We keep losing orders from food and cosmetics packers who put light packs into cases by hand. I want a delta robot case-packing cell that we can sell as one standing unit, about 60 a year. Packs arrive from the right at 800 mm above the floor, at odd spacing and at any angle. They weigh up to 3 kg and are at least 150 mm long, up to 160 wide and 100 high. They go into open cases of 400 x 300 mm, 180 deep, which an operator changes by hand from the front. The robot needs an 800 mm working diameter. Aim for 60 packs a minute, set down within ±0.5 mm each time, turned whichever way the case needs.

With its doors shut, the cell has to fit in 2.5 m of line, 1.6 m of depth and 2.4 m of height, and weigh no more than 650 kg so a normal forklift can place it. Customers have single-phase 230 V on a 16 A fuse, so 3 kW at most, and air at 6 bar. Halls get wiped and sprayed down, so IP55. Nobody may reach the moving robot, and that includes the side where packs come in; distances to ISO 13857. The customer brings his own table or conveyor for the cases, so leave that space free.

Works cost should stay under €24,000, bought parts included. We have our usual fabrication, machining and assembly halls, and regular subcontractors for castings, forgings, mouldings, formed and printed plastics, gears, springs, grinding, coatings and electronics. Please don't plan tooling that 60 cells a year can't pay for.

# The design

**What the brief asks of the robot**

Sixty packs a minute leave 1.0 s per cycle. I set 17 m/s² as the working acceleration. A 400 mm transfer from rest to rest then takes 2 x √(0.4/17) = 0.31 s, or 0.61 s there and back, and the rest is for lifting and gripping. About 4.8 kg moves, pack included. Peak speed on that transfer is √(17 x 0.4) = 2.6 m/s.

The gripper must hold 3 kg sideways by friction. At a coefficient of 0.5 and a factor of 1.5 that is (3 x 17/0.5 + 3 x 9.8) x 1.5 = 197 N. Two 50 mm flat cups sealing on 46 mm hold 266 N at 0.8 bar of vacuum. They stand 80 mm apart, so they need a pack 130 mm long and 50 wide.

**Where the belt and the case stand**

The obvious layout runs the belt under the robot's centre. The case then starts about 150 mm in front of the centre line, and the middle of a 160 mm wide pack in its far corner lies 390 mm out. That is too far at the bottom of the case, where the reach narrows to a 480 mm circle.

I put the belt 240 mm behind the centre. The case can then stand from 70 behind the centre to 230 in front, and even a 60 mm wide pack in its far corner is 236 mm out. The belt still crosses the working circle over 640 mm, which gives 1.6 s to catch a pack at 0.39 m/s. The electrical cabinet goes under the belt, in floor area that is already lost to cases.

**Links and height**

The shoulders stand 150 mm from the axis, the upper arms are 300 mm long and the forearms 750 mm. Over the full 800 mm circle and 150 mm of height the arms turn from -36° to +68°. Below that a blunt cone brings the whole stroke to 230 mm. At the top the cups stand 127 mm over the belt, so a 100 mm pack clears it by 27.

**Drives, and what the cost aim decides**

Each arm has a 750 W servo on a 35:1 planetary reducer: 79 Nm rated, 200 Nm peak and 510°/s, or 2.7 m/s at the elbow. The worst rod load at 17 m/s² is estimated at 190 N. Two rods on a 0.3 m lever ask at most 114 Nm, and the arm's own inertia about 14 Nm more. That 128 Nm is only 9% under the reducer's 140 Nm and rests on estimates, so the loads must be worked out over the whole range before release. The 200 Nm peak is over it, so the controller must cap the torque in normal work.

A strain-wave reducer would have less lost motion but costs far more, three times per cell. I use planetary units, which must be ordered with under 3 arcmin; that is 0.26 mm at the elbow. What the three arms, the turning shaft and the belt tracking add up to at the pack must still be worked out against ±0.5 mm.

The rotation drive could ride on the platform. Motor and reducer weigh 1.9 kg, which would add 39% to the moving mass, and their cables would flex at every pick. I keep the drive in the base and turn the tool through a telescopic carbon shaft with two universal joints. The work asks 451 to 722 mm between the crosses; rubber pads end the slide at 436 and 738.

**Arms and rods**

An upper arm is two milled 6061 halves bonded into a closed box 32 mm wide. At 200 Nm the bending stress near the hub is about 20 MPa, so stiffness and low inertia set the walls, not strength.

The forearms are 16 mm carbon tubes with open acetal-lined cups on hardened 16 mm balls. Two springs at each end pull a pair of rods together with 265 N. This takes out play, and a rod comes off by hand once the springs are unhooked. The springs pull 42 mm from the balls, so they bend each rod with 265 x 0.042 = 11 Nm, or 67 MPa in the tube. The steady bow that follows shortens the rods, so it belongs in the sum for ±0.5 mm.

**A frame that stands still**

The reaction of the moving mass is 4.8 x 17 = 82 N. Four posts of 90 x 4 mm tube with rigid corners sway about 0.02 mm under it; 60 x 3 mm tube would sway 0.1 mm, on top of the gears' lost motion. A 6 mm wall would add over 100 kg and use up nearly all the mass allowance. The 90 mm tube also takes the cables inside.

It is 304 throughout, sawn, welded, ground and passivated, because the hall is sprayed.

**Keeping hands out**

From the wrist sockets, at most 489 mm from the axis, to the frame's end are 171 mm. A light curtain there would need at least 1,600 mm/s x 0.32 s of stopping = 512 mm, so the ends are closed with fixed clear guards.

Packs enter through a clear tunnel, the camera hood and a second tunnel. The slot is 118 mm high over the rails, under the 120 mm for which the standard asks 850 mm of reach. Its mouth is 1,330 mm to the right of the robot's axis.

Four doors with magnetic guard locks give access, and they release only after the drives have lost torque. A polycarbonate roof covers the raised elbows.

**Belt and vision**

The rails are stock 40 x 80 aluminium profile. Two crowned 80 mm rollers centre a 190 mm belt, whose top runs at 792 mm, so packs step down 8 mm from the line. Five 3 kg packs at a friction of 0.3 drag 44 N; the 5 Nm gearmotor gives 125 N. A camera with a ring light looks down through the hood's lid, and an encoder on the head roller lets the robot follow each pack.

**Processes for 60 a year**

- Flat parts are laser cut, frame parts sawn, guards routed.
- The robot's base is an A356 sand casting: the pattern is cheap, and its hollow lobes would be mostly chips from solid.
- The three drive covers are alike, so one vacuum-forming tool makes 180 a year. They need 3° of draft. An injection tool of that size would not pay.
- Brackets, arms and platform are milled; rollers, shafts and the tool stem are turned.
- The toothed-belt guard is printed in PA12 and needs no tool.
- Servos, reducers, universal joints, carbon tubes and, but for a small brake board, the electrics are bought.

**Cables, assembly and service**

All motors stand still, so no motor cable flexes. Nine cables run up a rear post, through the roof beam and a conduit to one keyed plug on the robot. On the robot only two 6 mm air tubes move, with loops for ±360° of tool rotation.

The frame is welded first and the cabinet's deck screwed on. The robot's base, with its drives and upper arms, is built on the bench, hoisted under the roof plate on to two dowels and held by three M16 bolts. Shaft, platform, forearms, tool and covers are fitted there. Conveyor, gear plate, guards and doors follow. The gear plate is wired on a bench and comes out through the cabinet's rear door.

**Check against the brief**

- Size: met against 2,500 x 1,600 x 2,400 mm. Length is 2,189 mm, or 2,205 with the take-up fully out; depth 1,425 over the grips; height under 2,140.
- Mass: estimated at 520 kg against 650; to be weighed.
- 800 mm diameter: met, but the highest arm position is only 1° inside its range. Payload: the cups hold 266 N against 197, but the reducers' torque isn't proven yet.
- Case: met in reach for packs 100 mm high; at the case's floor the wrist sockets then pass 30 mm over its rim. The soft air loops hang down to about the rim, so they must be tested there. Missed for packs under 70 mm, which can't be set on the floor of a 180 mm case beside its walls. The tool stem must grow by 70 mm and the roof rise with it, to under 2,210 mm; the air loops must then leave the tool above the rim, and rods and springs be worked out again for the longer lever. The front half of the cell stays free for the customer's table; a case conveyor that passes the ends needs tunnels of its own in place of the lower guards.
- Infeed height, pack width from 50 mm up, pack height and turning: met, with 116 mm between belt and tunnel roof, 200 mm between the hood's uprights and ±360° at the tool.
- Air: to be tested; the ejectors must reach 0.8 bar of vacuum from 6 bar.
- Packs at any angle: missed in part. The hood's uprights stand 200 mm apart, so a pack with a longer diagonal must arrive fairly straight. The hood, and beyond 280 mm the tunnels and rails too, must open to the longest pack's diagonal, which the buyer has yet to name, and the photocell on the front rail must stand clear of it; 150 x 160 mm already makes 219. A wider hood lets an arm in straighter, so the outer tunnel must grow to keep 850 mm of reach.
- 60 a minute: to be tested, since lifts must blend into the transfer and the arms' mean torque must stay under 79 Nm. Missed across case changes: the doors free only 1.5 s after a stop, and the robot stands until the case is changed and the cell reset. To keep the pace, cases must pass through a guarded shuttle or conveyor; the buyer has yet to say whether the pace includes the changes.
- ±0.5 mm: to be tested.
- Supply: to be tested. The motors' ratings and the 24 V supply add up to 2,750 W, and about 250 W of cabinet losses bring it to 3 kW. The motors' own losses come on top if all run at full load at once. The controller must therefore cap the drives' total power, low enough that the current of their rectifiers stays within 16 A too, which may cost pace with the heaviest packs.
- IP55: to be tested. The louvres rely on a baffle behind them, and the covers are only fairings over IP65 drives. Gearmotor, belt encoder, photocell, valve terminal, door switches, the hood's stop button, the cable glands and the deck's grommet have no rating in the parts list and must be ordered to IP55.
- ISO 13857: missed under the bottom rails. The 90 mm gap to the floor is only about 730 mm from the cups at their lowest, where 850 are asked, so it still needs a skirt. The reach through the infeed is estimated at 853 mm against 850, so it must be measured on the first cell. The cell must never run without tunnels and lower guards.
- Cost: not costed; all parts and hours must be priced against €24,000 before release. Planetary reducers, one cover tool and stock profile serve it.

Two more points: the ball liners run dry and unsealed, so they will wear, and a life test must set when to change them; the feet have no height adjustment, so uneven floors need shims.

The model doesn't yet show what I ask for above. I hold back its release for the floor gap, the low packs, the hood, the case change and the sums still open; the power limit is a controller setting and can wait for the first cell.

design.py (build123d, millimetres) builds the pieces and their assembly, and ends with product, the parts list, where each made piece names the folder of its shop programs. Part 1 of 6:

FILE: design.py
"""Case-packing cell: a four-axis delta robot under the roof of a stainless frame, over a belt with a vision hood."""

import math
from functools import cache
from typing import NamedTuple

from build123d import *


X, Y, Z = Vector(1, 0, 0), Vector(0, 1, 0), Vector(0, 0, 1)
BOTH = (-1, 1)
ON_BASE = (Align.CENTER, Align.CENTER, Align.MIN)
PITCH = {3: 0.5, 4: 0.7, 5: 0.8, 6: 1, 8: 1.25, 10: 1.5, 16: 2}  # ISO 261 coarse
CLEAR = {3: 3.4, 4: 4.5, 5: 5.5, 6: 6.6, 8: 9, 10: 11, 16: 17.5}  # ISO 273 medium
LEAD = 0.5  # lead-in chamfer
EDGE_BREAK = 0.3  # chamfer of the cut rims that a hand meets
UNDER, TOP = 0, -1  # the two faces of a sheet
GLUE = 0.1  # play of a bonded seat
RIVET_NUT = {4: (6, 7.4), 6: (9, 11)}  # body and countersunk head; they take the screws in thin walls
WELD_STUD, WELD_FLANGE = (6, 16), (14, 2)  # thread and its length; the flange is welded on, and is the seat
WIDE_WASHER = {4: (12, 4.3, 1), 6: (18, 6.4, 1.6)}

# ---- Frame: welded square tube
WIDTH, DEPTH, HEIGHT = 1320, 1240, 1855
TUBE, TUBE_WALL = 90, 4
POST_X, POST_Y = (WIDTH - TUBE) / 2, (DEPTH - TUBE) / 2
INNER_X, INNER_Y = WIDTH / 2 - TUBE, DEPTH / 2 - TUBE
RAIL_TOP, ROOF_UNDER = 180, HEIGHT - TUBE
RAIL_Z, ROOF_Z = RAIL_TOP - TUBE / 2, HEIGHT - TUBE / 2
FOOT, FOOT_T, FOOT_R, ANCHOR_PITCH, ANCHOR_D = 210, 15, 20, 156, 18  # holes for M16 anchors
CROSS_Y = (-310, 200)  # the two beams that carry the robot
SENSOR_POST_X, SENSOR_POST_D, SENSOR_POST_L, KNOB_D, KNOB_H = 155, 20, 320, 34, 20
BEAM_KNOB_AT, BEAM_KNOB_D, BEAM_KNOB_L, BEAM_STEM_D = (-555, -340), 20, 60, 10  # under the front cross beam
BRACE, BRACE_WALL, BRACE_LEG = 50, 3, 325
DUCT_X = -250  # cable duct between rear cross beam and rear roof beam
LOOM_HOLE, LOOM_Z = 40, 400  # cable ways inside the tubes
HAND_HOLE, HAND_HOLE_X = 50, (-600, DUCT_X, 600)  # plugged, over each turn that the cables take in the roof beam
AIR_EXIT_X, TWIN_HOLE, SMALL_HOLE, SWITCH_LEAD_Y = 400, 20, 12, 555
AIR_DROPS = ((255, -320), (-95, 220))
MOUNT_W, MOUNT_T, MOUNT_OPENING = 550, 15, 330
MOUNT_SLOT, MOUNT_SLOT_FROM = 64, 215  # room for the raised arms
MOUNT_CIRCLE, MOUNT_ANGLE = 480, -60  # three M16
MOUNT_DOWEL, MOUNT_DOWEL_L, MOUNT_DOWEL_AT = 8, 24, (180, -56)  # two locate the robot, beside the front arms
GUARD_T, GUARD_Z, GUARD_HALF, GUARD_NOTCH = 6, (925, 1835), 592, (45, 120)
POST_NUT_IN = 30  # the rivet nuts in a post's side stand this far inboard, where a key passes the hinge rod
GUARD_SCREW_Z, GUARD_SCREW_Y = (965, 1245, 1525), (-300, 0, 300)
ROOF_LAP, ROOF_SCREW_LAP, ROOF_SCREW_X, ROOF_SCREW_Y = 30, 16, (-450, -150, 150, 450), (-380, 0, 380)  # a clear roof on the beams keeps hands from the raised elbows
ROOF_HOLE, ROOF_NOTCH = 60, 32  # round riser and conduit fitting, and round the plugs
# Clear lower guards close both ends under the side guards, and cases are changed through the front doors
LOWER_SCREW_Z, RAIL_SCREW_Y, CABINET_SCREW_Y, LOWER_LAP = (450, 850), (-480, -170, 145), 220, 25  # M6 in posts, side rails and cabinet rails
LEAD_SLOT_Y, LEAD_SLOT_H, COCK_HOLE = -110, 20, 56  # the leads pass over the side rail, from here to the cabinet
SEAM_L, SEAM_H, SEAM_WALL, SEAM_SLOT, SEAM_PLAY = 1050, 22, 2, GUARD_T + 0.5, 1  # an H-profile couples the edges of side guard and lower guard
STATION, STATION_AT, STATION_SCREWS, STATION_BUTTONS = (70, 130, 45), (-380, 1150), 100, 56  # stop and reset, outside each side guard
# The mains come in at the isolator, so that the whole cabinet is dead when it is off. It stands on the front right post, out through the side guard
ISOLATOR, ISOLATOR_AT, ISOLATOR_SCREWS, ISOLATOR_GAP = (90, 150, 80), (620, -455, 1320), (66, 126), 3
ISOLATOR_KNOB_Y, ISOLATOR_INLET_Y, ISOLATOR_GLAND_Z, ISOLATOR_SHAFT, ISOLATOR_RIM, INLET_TAILS, TAB_T = 32, -38, 20, (6, 13), 5, 20, 4

# ---- Doors
DOOR_Z = (RAIL_TOP + ROOF_UNDER) / 2
HINGE_OFF = 30
HINGE_X = WIDTH / 2 + HINGE_OFF
ROD_D, ROD_WALL, ROD_HALF = 28, 2, 742
PIVOT_D, PIVOT_L, PIVOT_COLLAR, PIVOT_PLUG = 12, 22, 7, 25
PIVOT_PLAY = 0.2  # 0.12 is left once the bush is pressed in
HINGE_Z, HINGE_H, HINGE_W, HINGE_L, HINGE_R, HINGE_SCREWS = 750, 40, 45, 45, 3, 28
HINGE_LIFT = 1  # the door stands on its lower hinge and has this much room under the upper one; its rod is sawn within 0.3
BUSH_WALL, BUSH_L = 1, 17
DOOR_OPEN = 180  # here both tubes of a door meet a padded stop bolt on the post, 16 degrees short of the side guard
STOP_HEX, STOP_H, STOP_STUD, STOP_GUARD_HOLE, BUMPER_D, BUMPER_T = 17, 12, 12, 24, 16, 3
DOOR_D, DOOR_WALL, DOOR_BEND = 27, 2, 42
DOOR_OUT, DOOR_REACH, DOOR_HALF, DOOR_START = 73, 618, 633, 6
GRIP_D, GRIP_OUT, GRIP_HALF = 25, 52, 305
PANE_T, PANE_X, PANE_HALF = 5, (75, HINGE_X - 2), 787
PANE_Y = -DOOR_OUT + DOOR_D / 2
PANE_SCREWS = [(x, s * DOOR_HALF) for s in BOTH for x in (160, 350, 530)] + [(DOOR_REACH, s * 450) for s in BOTH]
CATCH_X, CATCH_W, CATCH_H, CATCH_SCREWS = 82, 50, 32, 32
CATCH_D, CATCH_BACK, CATCH_LEAD_Z = 26, 36, 10  # each catch holds a locking coil behind its face
SWITCH_X, SWITCH, SWITCH_SCREWS, SWITCH_MAGNET = 30, (24, 22, 14), 14, (20, 10, 5)
STRIKE_T, STRIKE_Z = 6, PANE_HALF - 20
CATCH_FACE = POST_Y - PANE_Y - PANE_T - STRIKE_T

# ---- Cabinet
CABINET_Y, CABINET_TOP, SHEET_T, SKIN_T, FLOOR_T, DECK_LAP = 100, 552, 3, 1.5, 4, 15
DECK_Z = CABINET_TOP + SHEET_T
LIGHT_RAIL, LIGHT_WALL = 45, 3
LIGHT_Z = CABINET_TOP - LIGHT_RAIL / 2
PANEL_W, PANEL_H, PANEL_FLANGE = 2 * INNER_X - 6, CABINET_TOP - LIGHT_RAIL - RAIL_TOP, 20
LOUVRE, LOUVRE_GRID, LOUVRE_PITCH = (60, 12, 5), (9, 4), (122, 74)
BAFFLE_Y, BAFFLE_GAP, MAT_H, MAT_T = CABINET_Y + 75, 20, 50, 8  # splash baffle behind the louvres
OPENING_Z, DECK_SCREW_X = RAIL_TOP + PANEL_H / 2, (-486, -162, 162, 486)
BACK_W, BACK_H, BACK_T, BACK_RIB_L, BACK_RIB_Z = 1248, PANEL_H + 44, 2, 980, 140  # the back panel is the cabinet's door
BACK_HINGE_X, BACK_HINGE_Z, LEAF, LEAF_T, LEAF_SCREWS, KNUCKLE_D, KNUCKLE_PIN = 630, 120, (25, 60), 3, (15, 36), 9, 5
LATCH_X, LATCH_Z, LATCH_D, LATCH_FLATS, LATCH_GRIP, LATCH_SQUARE = -528, 110, 22, 20, 16, 8  # quarter-turn latches for a square key
CAM_L, CAM_W, CAM_T, KEEPER = 36, 20, 4, (20, 40)
FOAM_W, FOAM_T, FOAM_SET, FOAM_LAP = 10, 3, 2, 6  # seal of the back panel
SIDE_Y, SIDE_Z = (CABINET_Y + TUBE, INNER_Y), (RAIL_TOP, CABINET_TOP - TUBE)
SET_BACK = TUBE_WALL + 1  # floor and sides meet the tubes inside their round corners
FLOOR_Y, FLOOR_Z = sum(SIDE_Y) / 2, RAIL_TOP - SET_BACK
FAN_AT, POWER_GLAND_AT = (80, 10), (-90, -80)  # on the side sheets
GLAND_AT, STATION_GLAND_AT, PENDANT_AT, LINE_AT = (-130, -80), (-130, -30), (-130, 90), (-70, 90)
FAN, FAN_T, FAN_CUT, FAN_SCREWS, FAN_BACK = 148, 5, 124, 134, 55
BUTTON_HOLE, GLAND_HOLE, SWITCH_BACK, GLAND_H, BULKHEAD_H, BULKHEAD_L = 22.5, 20.5, 35, 22, 22, 22
SIGNAL_D, THIN_D, LEAD_D, AIR_D, BELT_LEAD_D, BRANCH_D, MAINS_D = 5, 4, 3, 6, 7, 8, 10  # cables and tubes
MOTOR_D, ENCODER_D, CONTROL_D = 7, 6, 6  # screened servo cables, and the cables of brakes, stations and front doors
DECK_HOLE, DECK_HOLE_AT, DECK_RING = 50, (60, 500), 28
DECK_CABLES = (SIGNAL_D, AIR_D, AIR_D, THIN_D, BELT_LEAD_D, SIGNAL_D, THIN_D, SIGNAL_D, THIN_D)  # eight on the ring, the last in its middle
EARTH_X, EARTH_Y, BACK_STUD, LUG_T, LUG_L = 555, (430, 465, 500), (530, 0), 2, 13  # earth studs, beside the gear plate's way out
# The gear plate is fitted out and wired on a bench, and goes in through the cabinet's door onto four studs
GEAR_PLATE, GEAR_AT, GEAR_STUDS, GEAR_HOLE, UPRIGHT = (1090, 300), (353, 349), (1050, 260), 8, (40, 6)
# Its units: how far right of its middle as seen from the door, width, height, depth
UNITS = {
    "Servo drive": ((465, 395, 325), 55, 170, 170),
    "Rotation drive": ((262,), 42, 150, 170),
    "Belt inverter": ((190,), 70, 130, 140),
    "Controller": ((40,), 200, 150, 70),
    "Mains filter": ((-105,), 55, 110, 45),
    "Power supply": ((-180,), 60, 130, 125),
    "Safety relay": ((-255,), 68, 110, 100),
    "Contactor": ((-320,), 45, 85, 90),
    "Breaker": ((-370,), 36, 85, 80),
    "Terminal row": ((-445,), 110, 90, 65),
}
RAIL_UNITS = ("Power supply", "Safety relay", "Contactor", "Breaker", "Terminal row")
UNIT_Y, UNIT_EAR, UNIT_EAR_T, UNIT_PLUG = -44, 16, 3, 10
HAT_RAIL, HAT_RAIL_T, HAT_RAIL_X, HAT_RAIL_L, HAT_RAIL_SCREWS = (35, 27, 7.5), 1, -325, 360, (-160, 0, 160)  # EN 60715 TH 35-7.5
WIRE_DUCT, WIRE_DUCT_T, WIRE_DUCT_Y, WIRE_DUCT_L, WIRE_DUCT_SCREWS, WIRE_SLOT, WIRE_PITCH = 60, 2, 118, 1000, (-450, -150, 150, 450), 12, 20
WIRE_DUCT_FIXING = (10, 5)  # slots along the duct's floor, under wide washers
BARB = 0.6  # of the units' rail clips and of the duct's lid

# ---- Conveyor: 40 x 80 slot-8 profile
PROFILE, SLOT, SLOT_LIP, SLOT_WIDE, SLOT_DEEP, CORE_D = 40, 8, 4.3, 20, 12, 6.8
BELT_Y, BELT_Z, BED_W, BED_T, BED_FLANGE = 240, 750, 200, 2, 32
TRACK_Y = [BELT_Y + s * (BED_W + PROFILE) / 2 for s in BOTH]
TRACK_X, TAKE_UP = (-540, 1336), 16  # the tail roller stands off the rails on screws: 8 in and 16 out, 1.2% of the centres
TRACK_TOP, TRACK_UNDER, TRACK_HALF = BELT_Z + PROFILE, BELT_Z - PROFILE, BED_W / 2 + PROFILE
BED_SCREW_X, BED_STAGGER, KEY_HOLE = (-800, 0, 800), 15, 7  # a key reaches each bed screw through the opposite side
BLOCK_L, BLOCK_SEAT, CAP_T, CAP_SCREWS, CAP_BORE = 52, 26, 3, (44, 36), 27
ROLLER_X = (TRACK_X[0] - BLOCK_L, TRACK_X[1] + TAKE_UP + BLOCK_L)
ROLLER_D, ROLLER_L, BELT_W, BELT_T = 80, 196, 190, 2
CROWN, DRUM_BORE, DRUM_SEAT, DRUM_HUB_T = 1, 70, 72, 20  # the outer thirds of a drum taper by CROWN, which centres the belt
ROLLER_SHAFT_D, HUB_SEAT = 25, 22
BEARING = (15, 32, 9)  # 6002-2RS
BEARING_SHOULDER, SHIM_T = 20, 1
STUB_D, STUB_L, ENCODER_STUB = 12, 36, (8, 16)
KEY_W, KEY_L, KEY_SUNK, KEY_AT = 4, 20, 2.5, 11  # DIN 6885 A
GEARMOTOR_AT, GEARMOTOR, GEARMOTOR_CIRCLE, MOTOR_PLATE_T = (-461, 641), 90, 104, 6
MOTOR_SLOT, WASHER_T = 6, 1.6  # the gearmotor slides to tension the toothed belt
MOTOR_PLATE_SCREWS = ((-490, BELT_Z + PROFILE / 2), (-435, BELT_Z + PROFILE / 2), (-435, BELT_Z - PROFILE / 2))
PULLEY_D, PULLEY_FROM, PULLEY_HUB, TOOTHED_W, TOOTHED_T = 38, 8, 9, 15, 3  # HTD 5M, 24 teeth
BELT_GUARD_R, BELT_GUARD_H, BELT_GUARD_WALL, BELT_GUARD_POSTS = 38, 34, 2.5, (45, 90)
LEG, LEG_WALL, LEG_PLATE, LEG_PLATE_T, LEG_SCREWS = 40, 2, 90, 5, 66
LEGS = [(-392, TRACK_Y[0]), (392, TRACK_Y[0]), (-210, TRACK_Y[1]), (260, TRACK_Y[1])]
HOOD_X, HOOD_L, HOOD_H, HOOD_WALL, HOOD_SHEET = 950, 320, 386, 3, 3
HOOD_RIM, HOOD_SCREW_IN, HOOD_MOUTH, LID_SCREWS = 23, 31, 140, 140
HOOD_TOP = TRACK_TOP + HOOD_H
ANGLE, ANGLE_T, ANGLE_L, ANGLE_HOLE, RIB_T = 40, 4, 30, 24, 3
HOOD_VENT, HOOD_VENT_IN = 8, 12  # a hole near each corner vents and drains the welded frame
# Packs come in through two clear tunnels and the hood between them: a slot under 120 high, 850 from the robot, to ISO 13857
TUNNEL_H, TUNNEL_T, TUNNEL_BEND, TUNNEL_SKIRT, TUNNEL_SCREW_IN = 118, 4, 8, 36, 25
INNER_TUNNEL_L, OUTER_TUNNEL_L, TUNNEL_GAP = 110, 210, 10  # they lift off past the screws of the hood
INFEED_PLAY, INFEED_UNDER = 17, 7  # the right lower guard clears the rails by this, beside and under them
CAMERA_X, CAMERA, CAMERA_Z, CAMERA_SCREWS, STAND_H, LENS_HOLE, LIGHT_SCREWS = -60, 29, 65, 20, 90, 36, 62
STOP_AT, STOP_LEAD_AT = (-90, -65), (-105, 65)  # on the hood's lid
BIN_X, BIN_L, BIN_W, BIN_Z, BIN_OFF, BIN_SCREWS = -50, 570, 120, (712, 1003), 110, 440  # 11 clear of the wrist at the rim of its range
PHOTOCELL_X, REGULATOR_X, VALVES_AT, VALVES_L, AIR_COCK_Y = 690, -55, (385, 440), 280, 300
AIR_COCK_Z = 38  # of its ports, over the cabinet
SENSOR_BOX_X, SENSOR_BOX, SENSOR_BOX_SCREWS = 65, (85, 38, 50), 105
AIR_PLUG_AT, AIR_PLUG_L = (640, -450, 7), 40

# ---- Robot: axes and links
ARMS = (-30, 90, 210)  # directions of the upper arms in plan
SHOULDER_R, SHOULDER_Z, UPPER_ARM, FOREARM, WRIST_R, ROD_PITCH = 150, 1615, 300, 750, 60, 90
POSE, ARM_RANGE = 4, (-37, 94)  # degrees below level; a buffer stands just beyond each end of the range
# The controller keeps the platform clear of the belt and inside this room round its drawn place: a cylinder on a blunt cone
WORK_D, WORK_Z, WORK_FLOOR_D, WORK_FLOOR_Z = 800, (-60, 90), 480, -140
ZERO_PIN, ZERO_AT = 5, 56  # a gauge pin through a level arm into its bracket, or through the turn housing into the yoke's pin, zeroes each axis
ELBOW_R = SHOULDER_R + UPPER_ARM * math.cos(math.radians(POSE))
ELBOW_Z = SHOULDER_Z - UPPER_ARM * math.sin(math.radians(POSE))
WRIST_Z = ELBOW_Z - math.sqrt(FOREARM**2 - (ELBOW_R - WRIST_R) ** 2)
ARM_RATIO, TURN_RATIO = 35, 10

# ---- Robot: base and covers. A lobe lies along its motor: near and far side across it, outer and inner side along it
BASE_TOP = ROOF_UNDER - MOUNT_T
BASE_H, BASE_ROOF, BASE_LIP, BASE_HUB, BASE_HUB_T = 55, 8, 14, 160, 12
BASE_RIM = BASE_TOP - BASE_H
LOBE_NEAR, LOBE_FAR, LOBE_OUTER, LOBE_INNER, LOBE_SLANT = 47, 400, 250, 55, 15
LOBE_RADII = (32, 32, 125, 105)
# height over the rim; inset of the near, outer, far and inner side
BASE_ROWS = ((0, 0, 0, 0, 0), (18, 1, 2.5, 2.5, 2), (32, 2.8, 8, 8, 6), (43, 6.5, 15, 16, 12), (50, 11, 22, 24, 18), (BASE_H, 16, 29, 32, 24))
# The hollow follows the outside, so that the rim is no thicker than the roof as cast, through which it is fed
POCKET_ROWS = ((-BASE_LIP, 12, 9.5, 9.5, 9.5), (2, 14, 10, 10, 10), (18, 16.5, 12.5, 12.5, 12), (33, 19, 20, 20, 17.5), (BASE_H - BASE_ROOF, 21, 35, 37, 30))
PAD_X, BOSS_D, BOSS_H = (66, 218), 44, 38
EYE_AT = (112, -56)  # three M8 for eye bolts: the robot is hoisted through the mounting plate
COVER_WALL, COVER_DRAFT, COVER_BAND, COVER_NOTCH, COVER_SEAM = 3, 3, 50, 124, 0.5
LIP_PLAY, LIP_PAD_D, LIP_PAD_PLAY = 1.4, 11, 0.15  # the cover clears the cast lip, and sits on a pad at each screw
# depth under the rim; inset of the near, outer, far and inner side
COVER_ROWS = ((80, 4.2, 4.5, 6.5, 6), (110, 5.8, 6.6, 13.5, 11.5), (135, 7.2, 9.4, 25, 20), (155, 8.6, 14, 43, 33), (170, 11.5, 23, 66, 51), (180, 19, 36, 95, 72))
COVER_SCREW_Z, COVER_SCREWS = 7, (("outer", 110), ("outer", 250), ("far", 110), ("inner", 200))
DRAIN_D, DRAIN_AT = 6, (150, -170)  # the covers are fairings over sealed drives, and drain at their floor
BRACKET_X, BRACKET_V, BRACKET_T, BRACKET_FOOT = (70, 214), 22, 22, 1530
BRACKET_SCREW_X, BRACKET_DOWEL_X, TIE_SCREW_X = (82, 174, 202), (104, 152), (78, 96)  # the screws' seats lie clear of the top cover's gasket
BRACKET_MID = BRACKET_V + BRACKET_T / 2
CENTRE_R, CENTRE_T, CENTRE_FLAT, CENTRE_RELIEF, CENTRE_BORE = 112, 12, 104, 85, 120  # the reliefs let the covers come off
TURN_Z, HOUSING_D, HOUSING_WALL, HOUSING_ROOF, HOUSING_SUNK = 1574, 142, 10, 8, 2  # the rotation drive stands on a bell over the upper cardan
LEAD_HOLE, LEAD_HOLE_AT, TURN_HOLE_AT, LEAD_RING = 25, (86, -81), (0, 78), 12  # the motors' plugs pass these holes
DOME_R, DOME_TOP_R, DOME_FLANGE, DOME_H, DOME_T, DOME_BEND, DOME_CIRCLE = 156, 112, 22, 52, 4, 6, 298
GASKET_T, GASKET_SET = 2, 1.7
DOME_Z = BASE_TOP + GASKET_SET
RISER_D, RISER_BORE, RISER_TOP, FITTING_THREAD, FITTING_H = 50, 38, 1910, (40, 1.5), 30
CONNECTOR_D, CONNECTOR_H, CONNECTOR_THREAD, CONNECTOR_SEAT, CONNECTOR_ROOM = 56, 70, 48, (12, 32), 32  # the robot unplugs here
CONDUIT_D, CONDUIT_BORE, CONDUIT_Y, CONDUIT_LINK = 34.5, 29, 340, 32  # its nine cables fill 45% of it
LOOM_RING = 19
CONDUIT_CORNERS, CONDUIT_BENDS = ((0, 2046), (0.32, 2120), (1, 2060)), (60, 300, 160)  # share of the way to the duct, height
BOARD, BOARD_T, BOARD_AT, BOARD_SCREWS, BOARD_POST = (90, 54), 1.6, (0, -55), (80, 44), 8
RELEASE_AT = (-27, 84)  # under the centre plate: one hand frees the brakes while the other holds the platform
SUPPLY_PLUG, RELEASE_PLUG, BRAKE_PLUGS = (-26, 16), (14, 16), [(-24 + 22 * k, -18) for k in range(3)]
BUFFER_D, BUFFER_H, BUFFER_STUD, BUFFER_ANGLE = 25, 20, 10, 1 - ARM_RANGE[0]  # a drive's peak torque squeezes one by 3 degrees

# ---- Robot: drives, measured along the shoulder axis from the arm's middle
OUTPUT_D, OUTPUT_CIRCLE, OUTPUT_V, PILOT_D, FLANGE_D, FLANGE_CIRCLE, FLANGE_T = 63, 50, 13, 90, 118, 109, 7  # ISO 9409-1-50-7-M6
FLANGE_V, ARM_MOTOR_V = BRACKET_V + BRACKET_T, 128
SEAL_D, SEAL_V, SEAL_LIP = 78, (20, 27), 0.4
OUTPUT_RACES = ((73.6, OUTPUT_D, 34, 60), (84, 74, 34, 60))  # outside, bore, from, to
TURN_PILOT, TURN_CIRCLE, TURN_GEAR_L = 40, 52, 82


class Servo(NamedTuple):
    size: float
    pilot: float
    circle: float
    screw: int
    shaft: float
    shaft_l: float
    stator_l: float
    brake_l: float


ARM_SERVO, TURN_SERVO = Servo(80, 70, 90, 6, 19, 35, 100, 38), Servo(60, 50, 70, 5, 14, 30, 54, 0)
SERVO_FLANGE, SERVO_ENCODER, SERVO_PLUG, CLAMP_BACK = 8, 24, 14, 12

# ---- Robot: arms, rods, platform
ARM_HALF, HUB_R, TIP_R, ARM_BACK_R, ARM_BELLY_R, ARM_EDGE = 16, 40, 16, 600, 520, 6
ARM_WALL, ARM_SKIN, ARM_POCKETS, ARM_POCKET_R, SLEEVE_D, HEAD_SINK = 3.5, 2.5, ((66, 166), (172, 276)), 6.5, 14, 6.5
BALL_D, NECK_D, NECK_FILLET, STUD_HEX, STUD_HEX_L, STUD_THREAD = 16, 7, 1.5, 17, 10, 12
STUD_L = ROD_PITCH / 2 - ARM_HALF
SOCKET_R, SOCKET_FLAT, SHANK_D, SHANK_L, SPIGOT_L, SOCKET_BORE = 14, 0, 18, 68, 25, (8, 33)
COLLAR_D, COLLAR_L, COLLAR_TAPER = 23, 15, 5.5
LINER_D, LINER_DEEP, LINER_HOLE, LINER_LEAD = 19, 8.5, 8, 0.5
CARBON_D, CARBON_BORE = 16, 14
CLIP_L, CLIP_WALL, CLIP_OFF, CLIP_TWIST = 10, 1.5, 16, 35
CLIPPED, CLIP_AT = (0, 4), (365, 565)  # the rods that carry a vacuum tube, and how far from the elbow
SPRING_AT, SPRING_OFF, SPRING_D, SPRING_WIRE, SPRING_PIN_D, SPRING_PIN_L = 42, 15.5, 11.5, 2.2, 5, 40
SPRING_GROOVE_D = SPRING_PIN_D - SPRING_WIRE  # a hook bears on the far side of its pin's groove
SPRING_STRETCH, SPRING_COILS = 13, 25  # two such springs pull each end of a rod pair together with 265 N
PLATFORM_T, PLATFORM_R, PLATFORM_TIP, PLATFORM_WINDOW, RETAINER_T, RETAINER_CIRCLE = 22, 28, 73, (16, 39), 2, 42

# ---- Robot: telescopic shaft and tool
YOKE_D, YOKE_L, YOKE_BORE, YOKE_SEAT, YOKE_PIN, PIN_D = 28, 30, 14, 14, 23, 4  # DIN 808
UPPER_CROSS_Z, LOWER_CROSS_Z = 1540, WRIST_Z + 46
SLIDE_L, SLIDE_W, SLIDE_T, HEAD_T, GUIDE_PITCH, GUIDE_D, MAST_D, SHAFT_WALL = 60, 24, 18, 16, 38, 14, 16, 1.5
# The work takes 451 to 722 between the crosses; the shaft meets a rubber pad at 436 and at 738
GUIDE_END, MAST_END, SLIDE_PAD = 398, 383, 6
PLUG_COLLAR, PLUG_L = 4, 24
SHAFT_L = UPPER_CROSS_Z - LOWER_CROSS_Z
TOOL_D, TOOL_CIRCLE, TOOL_RECESS, TOOL_FACE, TOOL_FLANGE_T = 40, 31.5, 20, -22, 8  # ISO 9409-1-31.5-4-M5
STEM_D, STEM_L, STEM_FLANGE_T, STEM_SPIGOT, STEM_SCREWS = 22, 78, 8, 3, 12
TOOL_DOWEL_DEEP = 5.5

# ---- Robot: what a spigot or a dowel locates is clocked by a dowel in a slot, which lies along the line between the two
ARM_DOWEL, STEM_DOWEL, BRACKET_DOWEL = (6, 30), (5, 10), (6, 16)  # ISO 2338
ARM_DOWEL_OUT, ARM_SLOT_DEEP = 9, 9.5  # how far the dowel and its slot reach into the arm's outer half
SLOT_PLAY, SLOT_TRAVEL = 0.02, 1  # across and along
BAR_T, BAR_W, CUP_PITCH, CUP_D, CUP_DROP = 4, 22, 80, 50, 20
BAR_Z = WRIST_Z + TOOL_FACE - STEM_L


# ================================================================ Features
class Bore(NamedTuple):
    """A hole from its mouth inward. A blind tapped one runs on at its core size."""

    at: Vector
    along: Vector
    d: float
    depth: float
    kind: str = "drill"
    blind: bool = False
    pitch: float = 0
    sink: float = 0


class DowelSlot(NamedTuple):
    """A milled slot for a dowel of diameter d, from its mouth inward. It leaves the dowel room along its heading."""

    at: Vector
    along: Vector
    heading: Vector
    d: float
    depth: float

    def mouth(self):
        with BuildSketch(Plane(self.at, x_dir=self.heading, z_dir=self.along), mode=Mode.PRIVATE) as sketch:
            SlotCenterToCenter(SLOT_TRAVEL, self.d + SLOT_PLAY)
        return sketch.sketch


def drilled(points, along, d, depth, **more):
    return [Bore(Vector(p), along, d, depth, **more) for p in points]


def reamed(points, along, d, depth, blind=False):
    return drilled(points, along, d, depth, kind="ream", blind=blind)


def tapped(points, along, d, depth, blind=False, pitch=0):
    return drilled(points, along, d, depth, kind="tap", blind=blind, pitch=pitch or PITCH[d])


def nut_holes(points, along, d, wall):
    body, head = RIVET_NUT[d]
    return drilled(points, along, body, wall, kind="nut", sink=head)


def pilot(bore):
    """Diameter and full depth of what is drilled before the tap or reamer."""
    if bore.kind == "tap":
        return round(bore.d - bore.pitch + 0.01, 1), bore.depth + 2 * bore.pitch * bore.blind
    if bore.kind == "ream":
        return round(bore.d - 0.2, 1), bore.depth
    return bore.d, bore.depth


def spot(at, out, x=None):
    """The place at a point whose z points out."""
    return Plane(Vector(at), x_dir=x, z_dir=out).location


def cut_bores(bores):
    for bore in bores:
        with Locations(spot(bore.at, bore.along)):
            Cylinder(bore.d / 2, bore.depth, align=ON_BASE, mode=Mode.SUBTRACT)
            if bore.blind and bore.kind == "tap":
                Cylinder(pilot(bore)[0] / 2, pilot(bore)[1], align=ON_BASE, mode=Mode.SUBTRACT)
            if bore.blind and bore.kind == "ream":
                with Locations(Z * bore.depth):
                    Cone(bore.d / 2, 0, 0.3 * pilot(bore)[0], align=ON_BASE, mode=Mode.SUBTRACT)
            if bore.sink:
                over = LEAD * (bore.kind == "nut")
                with Locations(Z * -over):
                    Cone(bore.sink / 2 + over, bore.d / 2, (bore.sink - bore.d) / 2 + over, align=ON_BASE, mode=Mode.SUBTRACT)


def cut_slots(slots):
    for slot in slots:
        extrude(slot.mouth(), slot.depth, dir=slot.along, mode=Mode.SUBTRACT)


def ring(circle, count, start=0, z=0):
    return [Vector(circle / 2, 0, z).rotate(Axis.Z, start + 360 * k / count) for k in range(count)]


def grid(dx, dy, z=0):
    return [Vector(i * dx / 2, j * dy / 2, z) for i in BOTH for j in BOTH]


def block(xs, ys, zs, mode=Mode.ADD):
    with Locations((sum(xs) / 2, sum(ys) / 2, sum(zs) / 2)):
        Box(abs(xs[1] - xs[0]), abs(ys[1] - ys[0]), abs(zs[1] - zs[0]), mode=mode)


def disc(d, z0, z1, mode=Mode.ADD, at=(0, 0)):
    with Locations((*at, (z0 + z1) / 2)):
        Cylinder(d / 2, abs(z1 - z0), mode=mode)


def peg(d, at, along, length, mode=Mode.ADD):
    with Locations(spot(at, along)):
        Cylinder(d / 2, length, align=ON_BASE, mode=mode)


def prism(sketch, z0, z1, mode=Mode.ADD):
    extrude(Pos(0, 0, z0) * sketch, z1 - z0, dir=Z, mode=mode)


def outline(points):
    """A face through (x, y) corners; (x, y, r) is reached on an arc, to the left if r is positive."""
    with BuildSketch(mode=Mode.PRIVATE) as sketch:
        with BuildLine():
            for a, b in zip(points, [*points[1:], points[0]]):
                if len(b) == 3:
                    RadiusArc(a[:2], b[:2], -b[2])
                else:
                    Line(a[:2], b[:2])
        make_face()
    return sketch.sketch


def rounded(corners, radii):
    """A polygon with a radius of its own at each corner."""
    points, corners = [], [Vector(c) for c in corners]
    for k, (b, r) in enumerate(zip(corners, radii)):
        come, go = (b - corners[k - 1]).normalized(), (corners[(k + 1) % len(corners)] - b).normalized()
        back = r * math.tan(math.radians(come.get_angle(go)) / 2)
        p, q = b - come * back, b + go * back
        points += [(p.X, p.Y), (q.X, q.Y, math.copysign(r, come.cross(go).Z))] if r else [(b.X, b.Y)]
    return outline(points)


def turned(profile, mode=Mode.ADD):
    """Revolves (radius, z) corners about z."""
    revolve(Plane.XZ * outline(profile), Axis.Z, mode=mode)


def shaft_profile(*steps, lead=LEAD):
    """(radius, z) corners of a stepped shaft from (diameter, from, to) steps, chamfered at both ends."""
    points = [(d / 2, z) for d, z0, z1 in steps for z in (z0, z1)]
    (r0, z0), (r1, z1) = points[0], points[-1]
    return [(0, z0), (r0 - lead, z0), (r0, z0 + lead), *points[1:-1], (r1, z1 - lead), (r1 - lead, z1), (0, z1)]


def plate(w, h, r=0, holes=()):
    """A flat rectangle about the origin with round holes (x, y, d)."""
    with BuildSketch(mode=Mode.PRIVATE) as sketch:
        RectangleRounded(w, h, r) if r else Rectangle(w, h)
        pierce(holes)
    return sketch.sketch


def hexagon(across_flats):
    with BuildSketch(mode=Mode.PRIVATE) as sketch:
        RegularPolygon(across_flats / 2, 6, major_radius=False)
    return sketch.sketch


def pierce(holes):
    for x, y, d in holes:
        with Locations((x, y)):
            Circle(d / 2, mode=Mode.SUBTRACT)


def sized(points, d):
    return [(Vector(p).X, Vector(p).Y, d) for p in points]


def sheet(flat, thickness, bores=(), broken=()):
    with BuildPart() as part:
        extrude(flat, thickness, dir=Z)
        for side in broken:
            chamfer(part.faces().sort_by(Axis.Z)[side].outer_wire().edges(), EDGE_BREAK)
        cut_bores(bores)
    return part.part


class Length(NamedTuple):
    """A sawn length of square tube; each end is cut at (mitre, bevel)."""

    axis: str
    size: float
    wall: float
    start: float
    end: float
    start_cut: tuple = (0, 0)
    end_cut: tuple = (0, 0)
    bores: tuple = ()

    @property
    def corner(self):
        return self.wall + 1


def member(length):
    plane = {"X": Plane.YZ, "Y": Plane.ZX, "Z": Plane.XY}[length.axis]
    with BuildPart() as part:
        with BuildSketch(plane.offset(length.start - length.size)):
            RectangleRounded(length.size, length.size, length.corner)
            offset(amount=-length.wall, mode=Mode.SUBTRACT)
        extrude(amount=length.end - length.start + 2 * length.size)
        for at, cut, keep in ((length.start, length.start_cut, Keep.TOP), (length.end, length.end_cut, Keep.BOTTOM)):
            mitre, bevel = (math.tan(math.radians(a)) for a in cut)
            split(bisect_by=Plane(plane.z_dir * at, z_dir=plane.z_dir - plane.x_dir * mitre - plane.y_dir * bevel), keep=keep)
        cut_bores(length.bores)
    return part.part


def bent_line(corners, radii):
    """A line through corners that are rounded by radii."""
    corners, edges = [Vector(c) for c in corners], []
    last = corners[0]
    for a, b, c, r in zip(corners, corners[1:], corners[2:], radii):
        come, go = (b - a).normalized(), (c - b).normalized()
        back = r * math.tan(math.radians(come.get_angle(go)) / 2)
        edges += [Edge.make_line(last, b - come * back), Edge.make_tangent_arc(b - come * back, come, b + go * back)]
        last = b + go * back
    return Wire([*edges, Edge.make_line(last, corners[-1])])


def bent_tube(corners, radii, d, bore):
    with BuildSketch(Plane(Vector(corners[0]), z_dir=Vector(corners[1]) - Vector(corners[0])), mode=Mode.PRIVATE) as section:
        Circle(d / 2)
        Circle(bore / 2, mode=Mode.SUBTRACT)
    sweep(section.sketch, bent_line(corners, radii))


def channel_section(width, flange, t, bend=0):
    """A folded U, open downward, with its web on y = 0 to t and an inner radius of bend, or of one thickness."""
    w, low, r = width / 2, t - flange, bend or t
    return rounded([(w, low), (w, t), (-w, t), (-w, low), (t - w, low), (t - w, 0), (w - t, 0), (w - t, low)], (0, r + t, r + t, 0, 0, r, r, 0))


# ================================================================ Robot: base and covers
def lobe(z, near, outer=None, far=None, inner=None, follow=0.8):
    """The plan of a lobe at height z, with its four sides set in. The sharpest corner's radius loses the share follow of that."""
    outer, far, inner = (near if v is None else v for v in (outer, far, inner))
    slant = math.radians(LOBE_SLANT)
    v0, v1, u = LOBE_NEAR + near, LOBE_FAR - far, LOBE_OUTER - outer
    inner_u = [LOBE_INNER + inner / math.cos(slant) - (v - LOBE_NEAR) * math.tan(slant) for v in (v0, v1)]
    less = (near, near, (outer + far) / 2, follow * (far + inner) / 2)
    return Pos(0, 0, z) * rounded([(inner_u[0], -v0), (u, -v0), (u, -v1), (inner_u[1], -v1)], [r - s for r, s in zip(LOBE_RADII, less)])


def cover_inset(depth):
    return depth * math.tan(math.radians(COVER_DRAFT))


def cover_body(wall=0):
    """The cover's outside, or with wall the room in it. The rim is at z = 0."""
    rows = [(COVER_BAND, *[cover_inset(COVER_BAND)] * 4), *COVER_ROWS]
    levels = []
    for k, row in enumerate(rows):
        a, b = rows[max(k - 1, 0)], rows[min(k + 1, len(rows) - 1)]
        rise = wall * (k / (len(rows) - 1)) ** 3
        leans = [math.atan2(b[i] - a[i], b[0] - a[0]) if k else 0 for i in range(1, 5)]
        levels.append(lobe(rise - row[0], *(s + (wall - rise * math.sin(t)) / math.cos(t) for s, t in zip(row[1:], leans))))
    with BuildPart(mode=Mode.PRIVATE) as body:
        loft([lobe(0, wall), levels[0]], ruled=True)
        loft(levels)
    return body.part


def cover_screws():
    """Point on the cover's outside and way out, for each of its screws."""
    slant, inset, out = math.radians(LOBE_SLANT), cover_inset(COVER_SCREW_Z), []
    for side, s in COVER_SCREWS:
        at, way = {
            "outer": (Vector(LOBE_OUTER, -s), X),
            "far": (Vector(s, -LOBE_FAR), -Y),
            "inner": (Vector(LOBE_INNER - (s - LOBE_NEAR) * math.tan(slant), -s), Vector(-math.cos(slant), math.sin(slant))),
        }[side]
        out.append((at - way * inset - Z * COVER_SCREW_Z, (way - Z * cover_inset(1)).normalized()))
    return out


COVER_BORES = [Bore(at, -way, CLEAR[4], COVER_WALL + 1) for at, way in cover_screws()] + drilled([(*DRAIN_AT, -COVER_ROWS[-1][0])], Z, DRAIN_D, COVER_WALL + 1)


def cover_notch():
    """The window for the reducer, in the near wall: x along the arm, y up from the rim."""
    r, z = COVER_NOTCH / 2, SHOULDER_Z - BASE_RIM
    return outline([(SHOULDER_R - r, 10), (SHOULDER_R - r, z), (SHOULDER_R, z - r, r), (SHOULDER_R + r, z, r), (SHOULDER_R + r, 10)])


@cache
def make_drive_cover():
    with BuildPart() as part:
        add(cover_body())
        add(cover_body(COVER_WALL), mode=Mode.SUBTRACT)
        extrude(Plane.XZ.offset(LOBE_NEAR - 1) * cover_notch(), 22, dir=-Y, mode=Mode.SUBTRACT)
        cut_bores([b._replace(at=b.at - b.along, depth=b.depth + 1) for b in COVER_BORES])
    return part.part


def thrice(points):
    return [Vector(p).rotate(Axis.Z, a) for a in ARMS for p in points]


MOUNT_BOLTS = thrice(ring(MOUNT_CIRCLE, 1, MOUNT_ANGLE))
MOUNT_DOWELS = thrice([MOUNT_DOWEL_AT])[::2]
LEAD_HOLES = [*thrice([LEAD_HOLE_AT]), Vector(TURN_HOLE_AT)]
BRACKET_SCREWS = thrice([(x, -BRACKET_MID) for x in BRACKET_SCREW_X])
BOARD_POSTS = [Vector(BOARD_AT) + p for p in grid(*BOARD_SCREWS)]
DOME_SCREWS = ring(DOME_CIRCLE, 12, 15)
BRACKET_SINK, LIP_INSET = 9, COVER_WALL + LIP_PLAY
BASE_TOP_BORES = [
    *tapped([p + Z * BASE_H for p in MOUNT_BOLTS], -Z, 16, 28, blind=True),
    *reamed([MOUNT_DOWELS[0] + Z * BASE_H], -Z, MOUNT_DOWEL, MOUNT_DOWEL_L / 2 + 1, blind=True),
    *drilled([p + Z * BASE_H for p in LEAD_HOLES], -Z, LEAD_HOLE, BASE_HUB_T + 2),
    *tapped([p + Z * BASE_H for p in thrice([EYE_AT])], -Z, 8, 16, blind=True),
    *tapped([p + Z * BASE_H for p in DOME_SCREWS], -Z, 4, 7.5, blind=True),
    *tapped([p + Z * BASE_H for p in BOARD_POSTS], -Z, 3, 7, blind=True),
]
BASE_UNDER_BORES = [
    *drilled(BRACKET_SCREWS, Z, CLEAR[8], BASE_H),
    *reamed(thrice([(BRACKET_DOWEL_X[0], -BRACKET_MID)]), Z, BRACKET_DOWEL[0], 11, blind=True),
]
MOUNT_DOWEL_SLOT = DowelSlot(MOUNT_DOWELS[1] + Z * BASE_H, -Z, MOUNT_DOWELS[1] - MOUNT_DOWELS[0], MOUNT_DOWEL, MOUNT_DOWEL_L / 2 + 1)
BRACKET_SLOTS = [DowelSlot(at, Z, heading, BRACKET_DOWEL[0], BRACKET_DOWEL[1] / 2 + 1) for at, heading in zip(thrice([(BRACKET_DOWEL_X[1], -BRACKET_MID)]), thrice([X]))]
BASE_LIP_BORES = [b for a in ARMS for at, way in cover_screws() for b in tapped([(at - way * COVER_WALL - Z * COVER_SEAM).rotate(Axis.Z, a)], -way.rotate(Axis.Z, a), 4, 12)]

def base_casting(stock=0):
    """The base as cast, with the rim at z = 0; stock lies on the top and under the bracket pads."""
    top = BASE_H + stock
    pad_y = (-LOBE_NEAR - POCKET_ROWS[-1][1] - 1, 2 - BRACKET_V)
    pad = Pos(sum(PAD_X) / 2, sum(pad_y) / 2) * plate(PAD_X[1] - PAD_X[0], pad_y[1] - pad_y[0], 8)
    seat = Pos(sum(PAD_X) / 2, -BRACKET_MID) * plate(PAD_X[1] - PAD_X[0] - 1, BRACKET_T + 2, 7)
    with BuildPart(mode=Mode.PRIVATE) as pocket:
        loft([lobe(*row, follow=1) for row in POCKET_ROWS])
        with Locations(ring(MOUNT_CIRCLE, 1, MOUNT_ANGLE, BASE_H - BOSS_H)):
            Cone(BOSS_D / 2 - 2, BOSS_D / 2 + 1, BOSS_H, align=ON_BASE, mode=Mode.SUBTRACT)
        with Locations((0, 0, BASE_H - BASE_HUB_T)):
            Cone(BASE_HUB - 4, BASE_HUB, BASE_HUB_T, align=ON_BASE, mode=Mode.SUBTRACT)
    with BuildPart(mode=Mode.PRIVATE) as third:
        loft([lobe(*row) for row in BASE_ROWS])
        if stock:
            loft([lobe(*BASE_ROWS[-1]), lobe(top, *(inset + stock for inset in BASE_ROWS[-1][1:]))], ruled=True)
            extrude(seat, stock, dir=-Z, taper=3)
        loft([lobe(0, LIP_INSET), lobe(-BASE_LIP, LIP_INSET + cover_inset(BASE_LIP))], ruled=True)
        for at, way in cover_screws():
            peg(LIP_PAD_D, at - way * (COVER_WALL + LIP_PAD_PLAY) - Z * COVER_SEAM, -way, 2 * LIP_PLAY)
        extrude(pad, top, dir=Z, taper=1.5)
        add(pocket.part, mode=Mode.SUBTRACT)
    with BuildPart(mode=Mode.PRIVATE) as casting:
        with Locations((0, 0, BASE_H - BASE_HUB_T)):
            Cone(BASE_HUB - 2, BASE_HUB - 3 - stock / BASE_HUB_T, BASE_HUB_T + stock, align=ON_BASE)
        for a in ARMS:
            add(third.part.rotate(Axis.Z, a))
    return casting.part


@cache
def make_base():
    with BuildPart() as part:
        add(base_casting())
        cut_bores(BASE_TOP_BORES + BASE_UNDER_BORES + BASE_LIP_BORES)
        cut_slots([MOUNT_DOWEL_SLOT, *BRACKET_SLOTS])
        cut_bores(drilled([p + Z * BASE_H for p in BRACKET_SCREWS], -Z, 14, BRACKET_SINK))
    return part.part


BRACKET_TOP, BRACKET_LOW = BASE_RIM - SHOULDER_Z, BRACKET_FOOT - SHOULDER_Z
FLANGE_SCREWS = ring(FLANGE_CIRCLE, 8, 22.5)
BRACKET_FACE_BORES = tapped([p + Z * BRACKET_T for p in FLANGE_SCREWS], -Z, 5, 15, blind=True) + reamed([(ZERO_AT, 0, BRACKET_T)], -Z, ZERO_PIN, BRACKET_T)
BRACKET_EDGE_BORES = [
    *tapped([(x - SHOULDER_R, BRACKET_TOP, BRACKET_T / 2) for x in BRACKET_SCREW_X], -Y, 8, 17, blind=True),
    *reamed([(x - SHOULDER_R, BRACKET_TOP, BRACKET_T / 2) for x in BRACKET_DOWEL_X], -Y, BRACKET_DOWEL[0], 10, blind=True),
    *tapped([(x - SHOULDER_R, BRACKET_LOW, BRACKET_T / 2) for x in TIE_SCREW_X], Y, 6, 15, blind=True),
]


def bracket_outline():
    x0, x1 = (x - SHOULDER_R for x in BRACKET_X)
    return rounded([(x0, BRACKET_LOW), (x1, BRACKET_LOW), (x1, BRACKET_TOP), (x0, BRACKET_TOP)], (2, 14, 2, 2))


@cache
def make_drive_bracket():
    with BuildPart() as part:
        extrude(bracket_outline(), BRACKET_T, dir=Z)
        cut_bores([Bore(Z * BRACKET_T, -Z, PILOT_D, BRACKET_T, sink=PILOT_D + 2 * LEAD), *BRACKET_FACE_BORES, *BRACKET_EDGE_BORES])
    return part.part


TIE_SCREWS, TURN_SCREWS = thrice([(x, -BRACKET_MID) for x in TIE_SCREW_X]), ring(TURN_CIRCLE, 4, 45)
HOUSING_SCREWS = ring(HOUSING_D - HOUSING_WALL, 6, 30)
CENTRE_BORES = [
    *drilled([p + Z * CENTRE_T for p in TIE_SCREWS], -Z, CLEAR[6], CENTRE_T),
    *drilled([p + Z * (CENTRE_T - HOUSING_SUNK) for p in HOUSING_SCREWS], -Z, CLEAR[4], CENTRE_T - HOUSING_SUNK),
]
CENTRE_EDGE_BORES = [b for a in ARMS for b in tapped([Vector(CENTRE_FLAT, 0, CENTRE_T / 2).rotate(Axis.Z, a)], -X.rotate(Axis.Z, a), 6, BUFFER_STUD + 2, blind=True)]


def centre_outline():
    with BuildSketch(mode=Mode.PRIVATE) as sketch:
        Circle(CENTRE_R)
        for flat, angle in ((CENTRE_FLAT, ARMS[0]), (CENTRE_RELIEF, ARMS[0] + 60)):
            with PolarLocations(flat + CENTRE_R / 2, 3, angle):
                Rectangle(CENTRE_R, 2 * CENTRE_R, mode=Mode.SUBTRACT)
        pierce([(0, 0, CENTRE_BORE), (*RELEASE_AT, 16.5)])
    return sketch.sketch


@cache
def make_centre_plate():
    """Ties the three brackets together and carries the rotation drive."""
    with BuildPart() as part:
        extrude(centre_outline(), CENTRE_T, dir=Z)
        cut_bores([Bore(Z * CENTRE_T, -Z, HOUSING_D, HOUSING_SUNK, sink=HOUSING_D + 2 * LEAD), *CENTRE_BORES, *CENTRE_EDGE_BORES])
    return part.part


HOUSING_FOOT = BRACKET_FOOT - HOUSING_SUNK
HOUSING_H = TURN_Z - HOUSING_FOOT
HOUSING_PROFILE = shaft_profile((HOUSING_D - 0.06, 0, HOUSING_H))
HOUSING_BORES = [
    *drilled([p + Z * HOUSING_H for p in TURN_SCREWS], -Z, CLEAR[5], HOUSING_ROOF),
    *tapped(HOUSING_SCREWS, Z, 4, 12, blind=True),
    *reamed([(HOUSING_D / 2, 0, UPPER_CROSS_Z + YOKE_PIN - HOUSING_FOOT)], -X, ZERO_PIN, HOUSING_WALL + 1),
]


@cache
def make_turn_housing():
    """The upper yoke's pin is driven in and out through its side hole."""
    with BuildPart() as part:
        turned(HOUSING_PROFILE)
        disc(HOUSING_D - 2 * HOUSING_WALL, 0, HOUSING_H - HOUSING_ROOF, Mode.SUBTRACT)
        cut_bores([Bore(Z * HOUSING_H, -Z, TURN_PILOT, HOUSING_ROOF, sink=TURN_PILOT + 2 * LEAD), *HOUSING_BORES])
    return part.part


def dome_line(out=0):
    """Corners of the top cover's inside, or out from it: z runs down from the crown."""
    foot = DOME_R - DOME_FLANGE
    shift = out * math.tan(math.atan2(DOME_H, foot - DOME_TOP_R) / 2)
    return [(RISER_BORE / 2, -out), (DOME_TOP_R + shift, -out), (foot + shift, DOME_H - out), (DOME_R, DOME_H - out)]


DOME_BORES = drilled([p + Z * (DOME_H - DOME_T) for p in DOME_SCREWS], Z, CLEAR[4], DOME_T)


@cache
def make_top_cover():
    with BuildPart() as part:
        radii = (0, DOME_BEND, DOME_BEND + DOME_T, 0)
        section = rounded(dome_line() + dome_line(DOME_T)[::-1], radii + radii)
        revolve(Plane.XZ * section, Axis.Z)
        cut_bores(DOME_BORES)
    return part.part


def gasket_flat():
    with BuildSketch(mode=Mode.PRIVATE) as sketch:
        Circle(DOME_R)
        pierce([(0, 0, 2 * (DOME_R - DOME_FLANGE)), *sized(DOME_SCREWS, CLEAR[4])])
    return sketch.sketch


@cache
def make_cover_gasket():
    return sheet(gasket_flat(), GASKET_T)


RISER_FOOT = DOME_Z + DOME_H + DOME_T
RISER_BORES = tapped([Z * (RISER_TOP - RISER_FOOT)], -Z, FITTING_THREAD[0], 15, blind=True, pitch=FITTING_THREAD[1])


@cache
def make_riser():
    with BuildPart() as part:
        disc(RISER_D, 0, RISER_TOP - RISER_FOOT)
        disc(RISER_BORE, 0, RISER_TOP - RISER_FOOT, Mode.SUBTRACT)
        cut_bores(RISER_BORES)
    return part.part


@cache
def make_loom_socket():
    """Screwed into the riser, with its contacts behind z = 0."""
    low, high = CONNECTOR_SEAT
    with BuildPart() as part:
        disc(FITTING_THREAD[0], -11, 0)
        prism(hexagon(RISER_D), 0, low)
        disc(CONNECTOR_THREAD, low, high)
        disc(CONNECTOR_ROOM, -11, 0, Mode.SUBTRACT)
        disc(CONNECTOR_THREAD - 8, low + 4, high, Mode.SUBTRACT)
        block((0, CONNECTOR_THREAD / 2 - 2), (-2, 2), (low + 4, high), Mode.SUBTRACT)
    return part.part


PLUG_CONTACTS = CONNECTOR_SEAT[1] + 8
LOOM_PLUG_BORES = tapped([Z * CONNECTOR_SEAT[0]], Z, CONNECTOR_THREAD, CONNECTOR_SEAT[1] - CONNECTOR_SEAT[0], pitch=1.5) + tapped([Z * CONNECTOR_H], -Z, FITTING_THREAD[0], 14, pitch=FITTING_THREAD[1])


@cache
def make_loom_plug():
    """Its key finds the socket's keyway. The coupling ring is one with the shell"""
    low, high = CONNECTOR_SEAT
    with BuildPart() as part:
        disc(CONNECTOR_D, low, high + 4)
        disc(RISER_D, high + 4, CONNECTOR_H)
        cut_bores(LOOM_PLUG_BORES)
        disc(CONNECTOR_ROOM, PLUG_CONTACTS, CONNECTOR_H, Mode.SUBTRACT)
        disc(CONNECTOR_THREAD - 8.4, low + 5, high)
        block((0, CONNECTOR_THREAD / 2 - 2.2), (-1.8, 1.8), (low + 5, high))
    return part.part


def board_flat():
    return plate(*BOARD, 3, sized(grid(*BOARD_SCREWS), 3.2))


@cache
def make_brake_board():
    return sheet(board_flat(), BOARD_T)


# ================================================================ Robot: bought drives
def servo_section(servo):
    """The square body, with its corners relieved for the flange screws."""
    with BuildSketch(mode=Mode.PRIVATE) as sketch:
        Rectangle(servo.size, servo.size)
        with Locations(ring(servo.circle + 10, 4, 45)):
            Circle(servo.screw + 5.5, mode=Mode.SUBTRACT)
    return sketch.sketch


def servo_plug(servo, z):
    """A keyed socket on the motor's upper side."""
    block((-9, 9), (servo.size / 2 - 8, servo.size / 2 + SERVO_PLUG), (z - 8, z + 8))


@cache
def make_servo_stator(servo):
    """Flange on z = 0, shaft toward -z."""
    with BuildPart() as part:
        extrude(plate(servo.size, servo.size, 4, sized(ring(servo.circle, 4, 45), CLEAR[servo.screw])), SERVO_FLANGE, dir=Z)
        prism(servo_section(servo), SERVO_FLANGE, servo.stator_l)
        disc(servo.pilot, -3, 0)
        servo_plug(servo, servo.stator_l - 14)
        disc(servo.shaft + 0.06, -3, servo.stator_l, Mode.SUBTRACT)
        disc(servo.size / 2 + 1, 15.9, servo.stator_l - 13.9, Mode.SUBTRACT)
    return part.part


@cache
def make_servo_rotor(servo):
    with BuildPart() as part:
        disc(servo.shaft, -servo.shaft_l, servo.stator_l + servo.brake_l - 1)
        disc(servo.size / 2, 16, servo.stator_l - 14)
        disc(8, servo.stator_l + servo.brake_l - 1, servo.stator_l + servo.brake_l + 12)
        chamfer(part.edges().sort_by(Axis.Z)[0], LEAD)
    return part.part


@cache
def make_servo_brake(servo):
    with BuildPart() as part:
        prism(servo_section(servo), servo.stator_l, servo.stator_l + servo.brake_l)
        servo_plug(servo, servo.stator_l + servo.brake_l / 2)
        disc(servo.shaft + 0.4, servo.stator_l, servo.stator_l + servo.brake_l, Mode.SUBTRACT)
    return part.part


@cache
def make_servo_encoder(servo):
    z = servo.stator_l + servo.brake_l
    with BuildPart() as part:
        disc(servo.size - 8, z, z + SERVO_ENCODER)
        fillet(part.edges().sort_by(Axis.Z)[-1], 4)
        servo_plug(servo, z + SERVO_ENCODER / 2 - 1)
        disc(8.4, z, z + 13, Mode.SUBTRACT)
    return part.part


def clamp_offset(servo):
    return servo.shaft / 2 + 4.5


def adapter_bores(servo, z):
    return tapped([p + Z * z for p in ring(servo.circle, 4, 45)], -Z, servo.screw, 14) + tapped([(clamp_offset(servo), servo.size / 2 + 3, z - CLAMP_BACK)], -Y, 10, servo.size / 2 - 10, pitch=1)


def motor_adapter(servo, z):
    """The square end of a reducer that takes the motor, with the plugged hole over the clamping screw."""
    prism(plate(servo.size + 6, servo.size + 6, 6), z - 30, z)
    disc(servo.pilot, z - 4, z, Mode.SUBTRACT)
    disc(servo.shaft + 26, z - 22, z, Mode.SUBTRACT)
    disc(servo.shaft + 8.06, z - 52, z, Mode.SUBTRACT)
    disc(servo.shaft + 16.2, z - 46.1, z - 39.9, Mode.SUBTRACT)
    cut_bores(adapter_bores(servo, z))


def hub_bores(servo):
    return tapped([(clamp_offset(servo), -0.5, -CLAMP_BACK)], -Y, 4, 16)


@cache
def make_reducer_input(servo):
    """Sun shaft with its slit clamping hub; the motor's flange is at z = 0."""
    with BuildPart() as part:
        disc(servo.shaft + 8, -52, -19)
        disc(servo.shaft + 16, -46, -40)
        disc(servo.shaft + 22, -19, -5)
        disc(servo.shaft, -servo.shaft_l - 1, 0, Mode.SUBTRACT)
        block((0, servo.shaft + 12), (-0.5, 0.5), (-30, 0), Mode.SUBTRACT)
        cut_bores([*hub_bores(servo), *drilled([(clamp_offset(servo), 0, -CLAMP_BACK)], Y, CLEAR[4], 6), *drilled([(clamp_offset(servo), 6, -CLAMP_BACK)], Y, 7.6, 20)])
    return part.part


@cache
def make_arm_reducer():
    with BuildPart() as part:
        turned([(0, 20), (PILOT_D / 2 - 1, 20), (PILOT_D / 2, 21), (PILOT_D / 2, FLANGE_V), (0, FLANGE_V)])
        disc(FLANGE_D, FLANGE_V, FLANGE_V + FLANGE_T)
        disc(95, FLANGE_V + FLANGE_T, ARM_MOTOR_V - 30)
        motor_adapter(ARM_SERVO, ARM_MOTOR_V)
        disc(75, 20, ARM_MOTOR_V - 52, Mode.SUBTRACT)
        disc(SEAL_D, *SEAL_V, Mode.SUBTRACT)
        disc(OUTPUT_RACES[1][0], *OUTPUT_RACES[1][2:], Mode.SUBTRACT)
        cut_bores(drilled([p + Z * FLANGE_V for p in FLANGE_SCREWS], Z, CLEAR[5], FLANGE_T))
    return part.part


HUB_DOWEL, *HUB_SCREWS = ring(OUTPUT_CIRCLE, 8)
OUTPUT_BORES = tapped([p + Z * OUTPUT_V for p in HUB_SCREWS], Z, 6, 15)


@cache
def make_arm_reducer_output():
    with BuildPart() as part:
        disc(OUTPUT_D, OUTPUT_V, ARM_MOTOR_V - 52.5)
        chamfer(part.edges().sort_by(Axis.Z)[0], LEAD)
        disc(31.5, OUTPUT_V, OUTPUT_V + 8, Mode.SUBTRACT)
        cut_bores(OUTPUT_BORES + drilled([HUB_DOWEL + Z * OUTPUT_V], Z, ARM_DOWEL[0], 8))
    return part.part


@cache
def make_output_seal():
    """Its lip faces the grease, and is drawn into the shaft that it presses on."""
    r, lip, (z0, z1) = SEAL_D / 2 + 0.1, OUTPUT_D / 2 - SEAL_LIP, SEAL_V
    with BuildPart() as part:
        turned([(lip + 2, z0), (r, z0), (r, z1), (r - 1.5, z1), (r - 1.5, z0 + 1.5), (lip + 3, z0 + 1.5), (lip + 2.2, z1 - 1), (lip, z1 - 1), (lip, z1 - 2.5)])
    return part.part


@cache
def make_output_ring(sizes):
    """A ring of the reducer's crossed-roller bearing."""
    with BuildPart() as part:
        disc(sizes[0], *sizes[2:])
        disc(sizes[1], *sizes[2:], Mode.SUBTRACT)
    return part.part


TURN_GEAR_BORES = tapped(TURN_SCREWS, Z, 5, 11)


@cache
def make_turn_reducer():
    with BuildPart() as part:
        disc(TURN_PILOT, -3, 0)
        disc(62, 0, TURN_GEAR_L - 30)
        motor_adapter(TURN_SERVO, TURN_GEAR_L)
        disc(17.06, -3, TURN_GEAR_L - 52, Mode.SUBTRACT)
        disc(36.2, 13.9, 26.1, Mode.SUBTRACT)
        cut_bores(TURN_GEAR_BORES)
    return part.part


@cache
def make_turn_reducer_output():
    cross = UPPER_CROSS_Z - TURN_Z
    with BuildPart() as part:
        disc(YOKE_BORE, cross + YOKE_L - YOKE_SEAT, cross + YOKE_L)
        chamfer(part.edges().sort_by(Axis.Z)[0], LEAD)
        disc(17, cross + YOKE_L, TURN_GEAR_L - 52.5)
        disc(36, 14, 26)
        cut_bores(cross_hole(cross + YOKE_PIN))
    return part.part


# ================================================================ Robot: upper arms
def arc_centre(radius, sign):
    """Of an arc that touches hub and tip: round them, or with sign 1 from under them."""
    a, b = radius + sign * HUB_R, radius + sign * TIP_R
    x = (a * a - b * b + UPPER_ARM**2) / (2 * UPPER_ARM)
    return Vector(x, -math.sqrt(a * a - x * x))
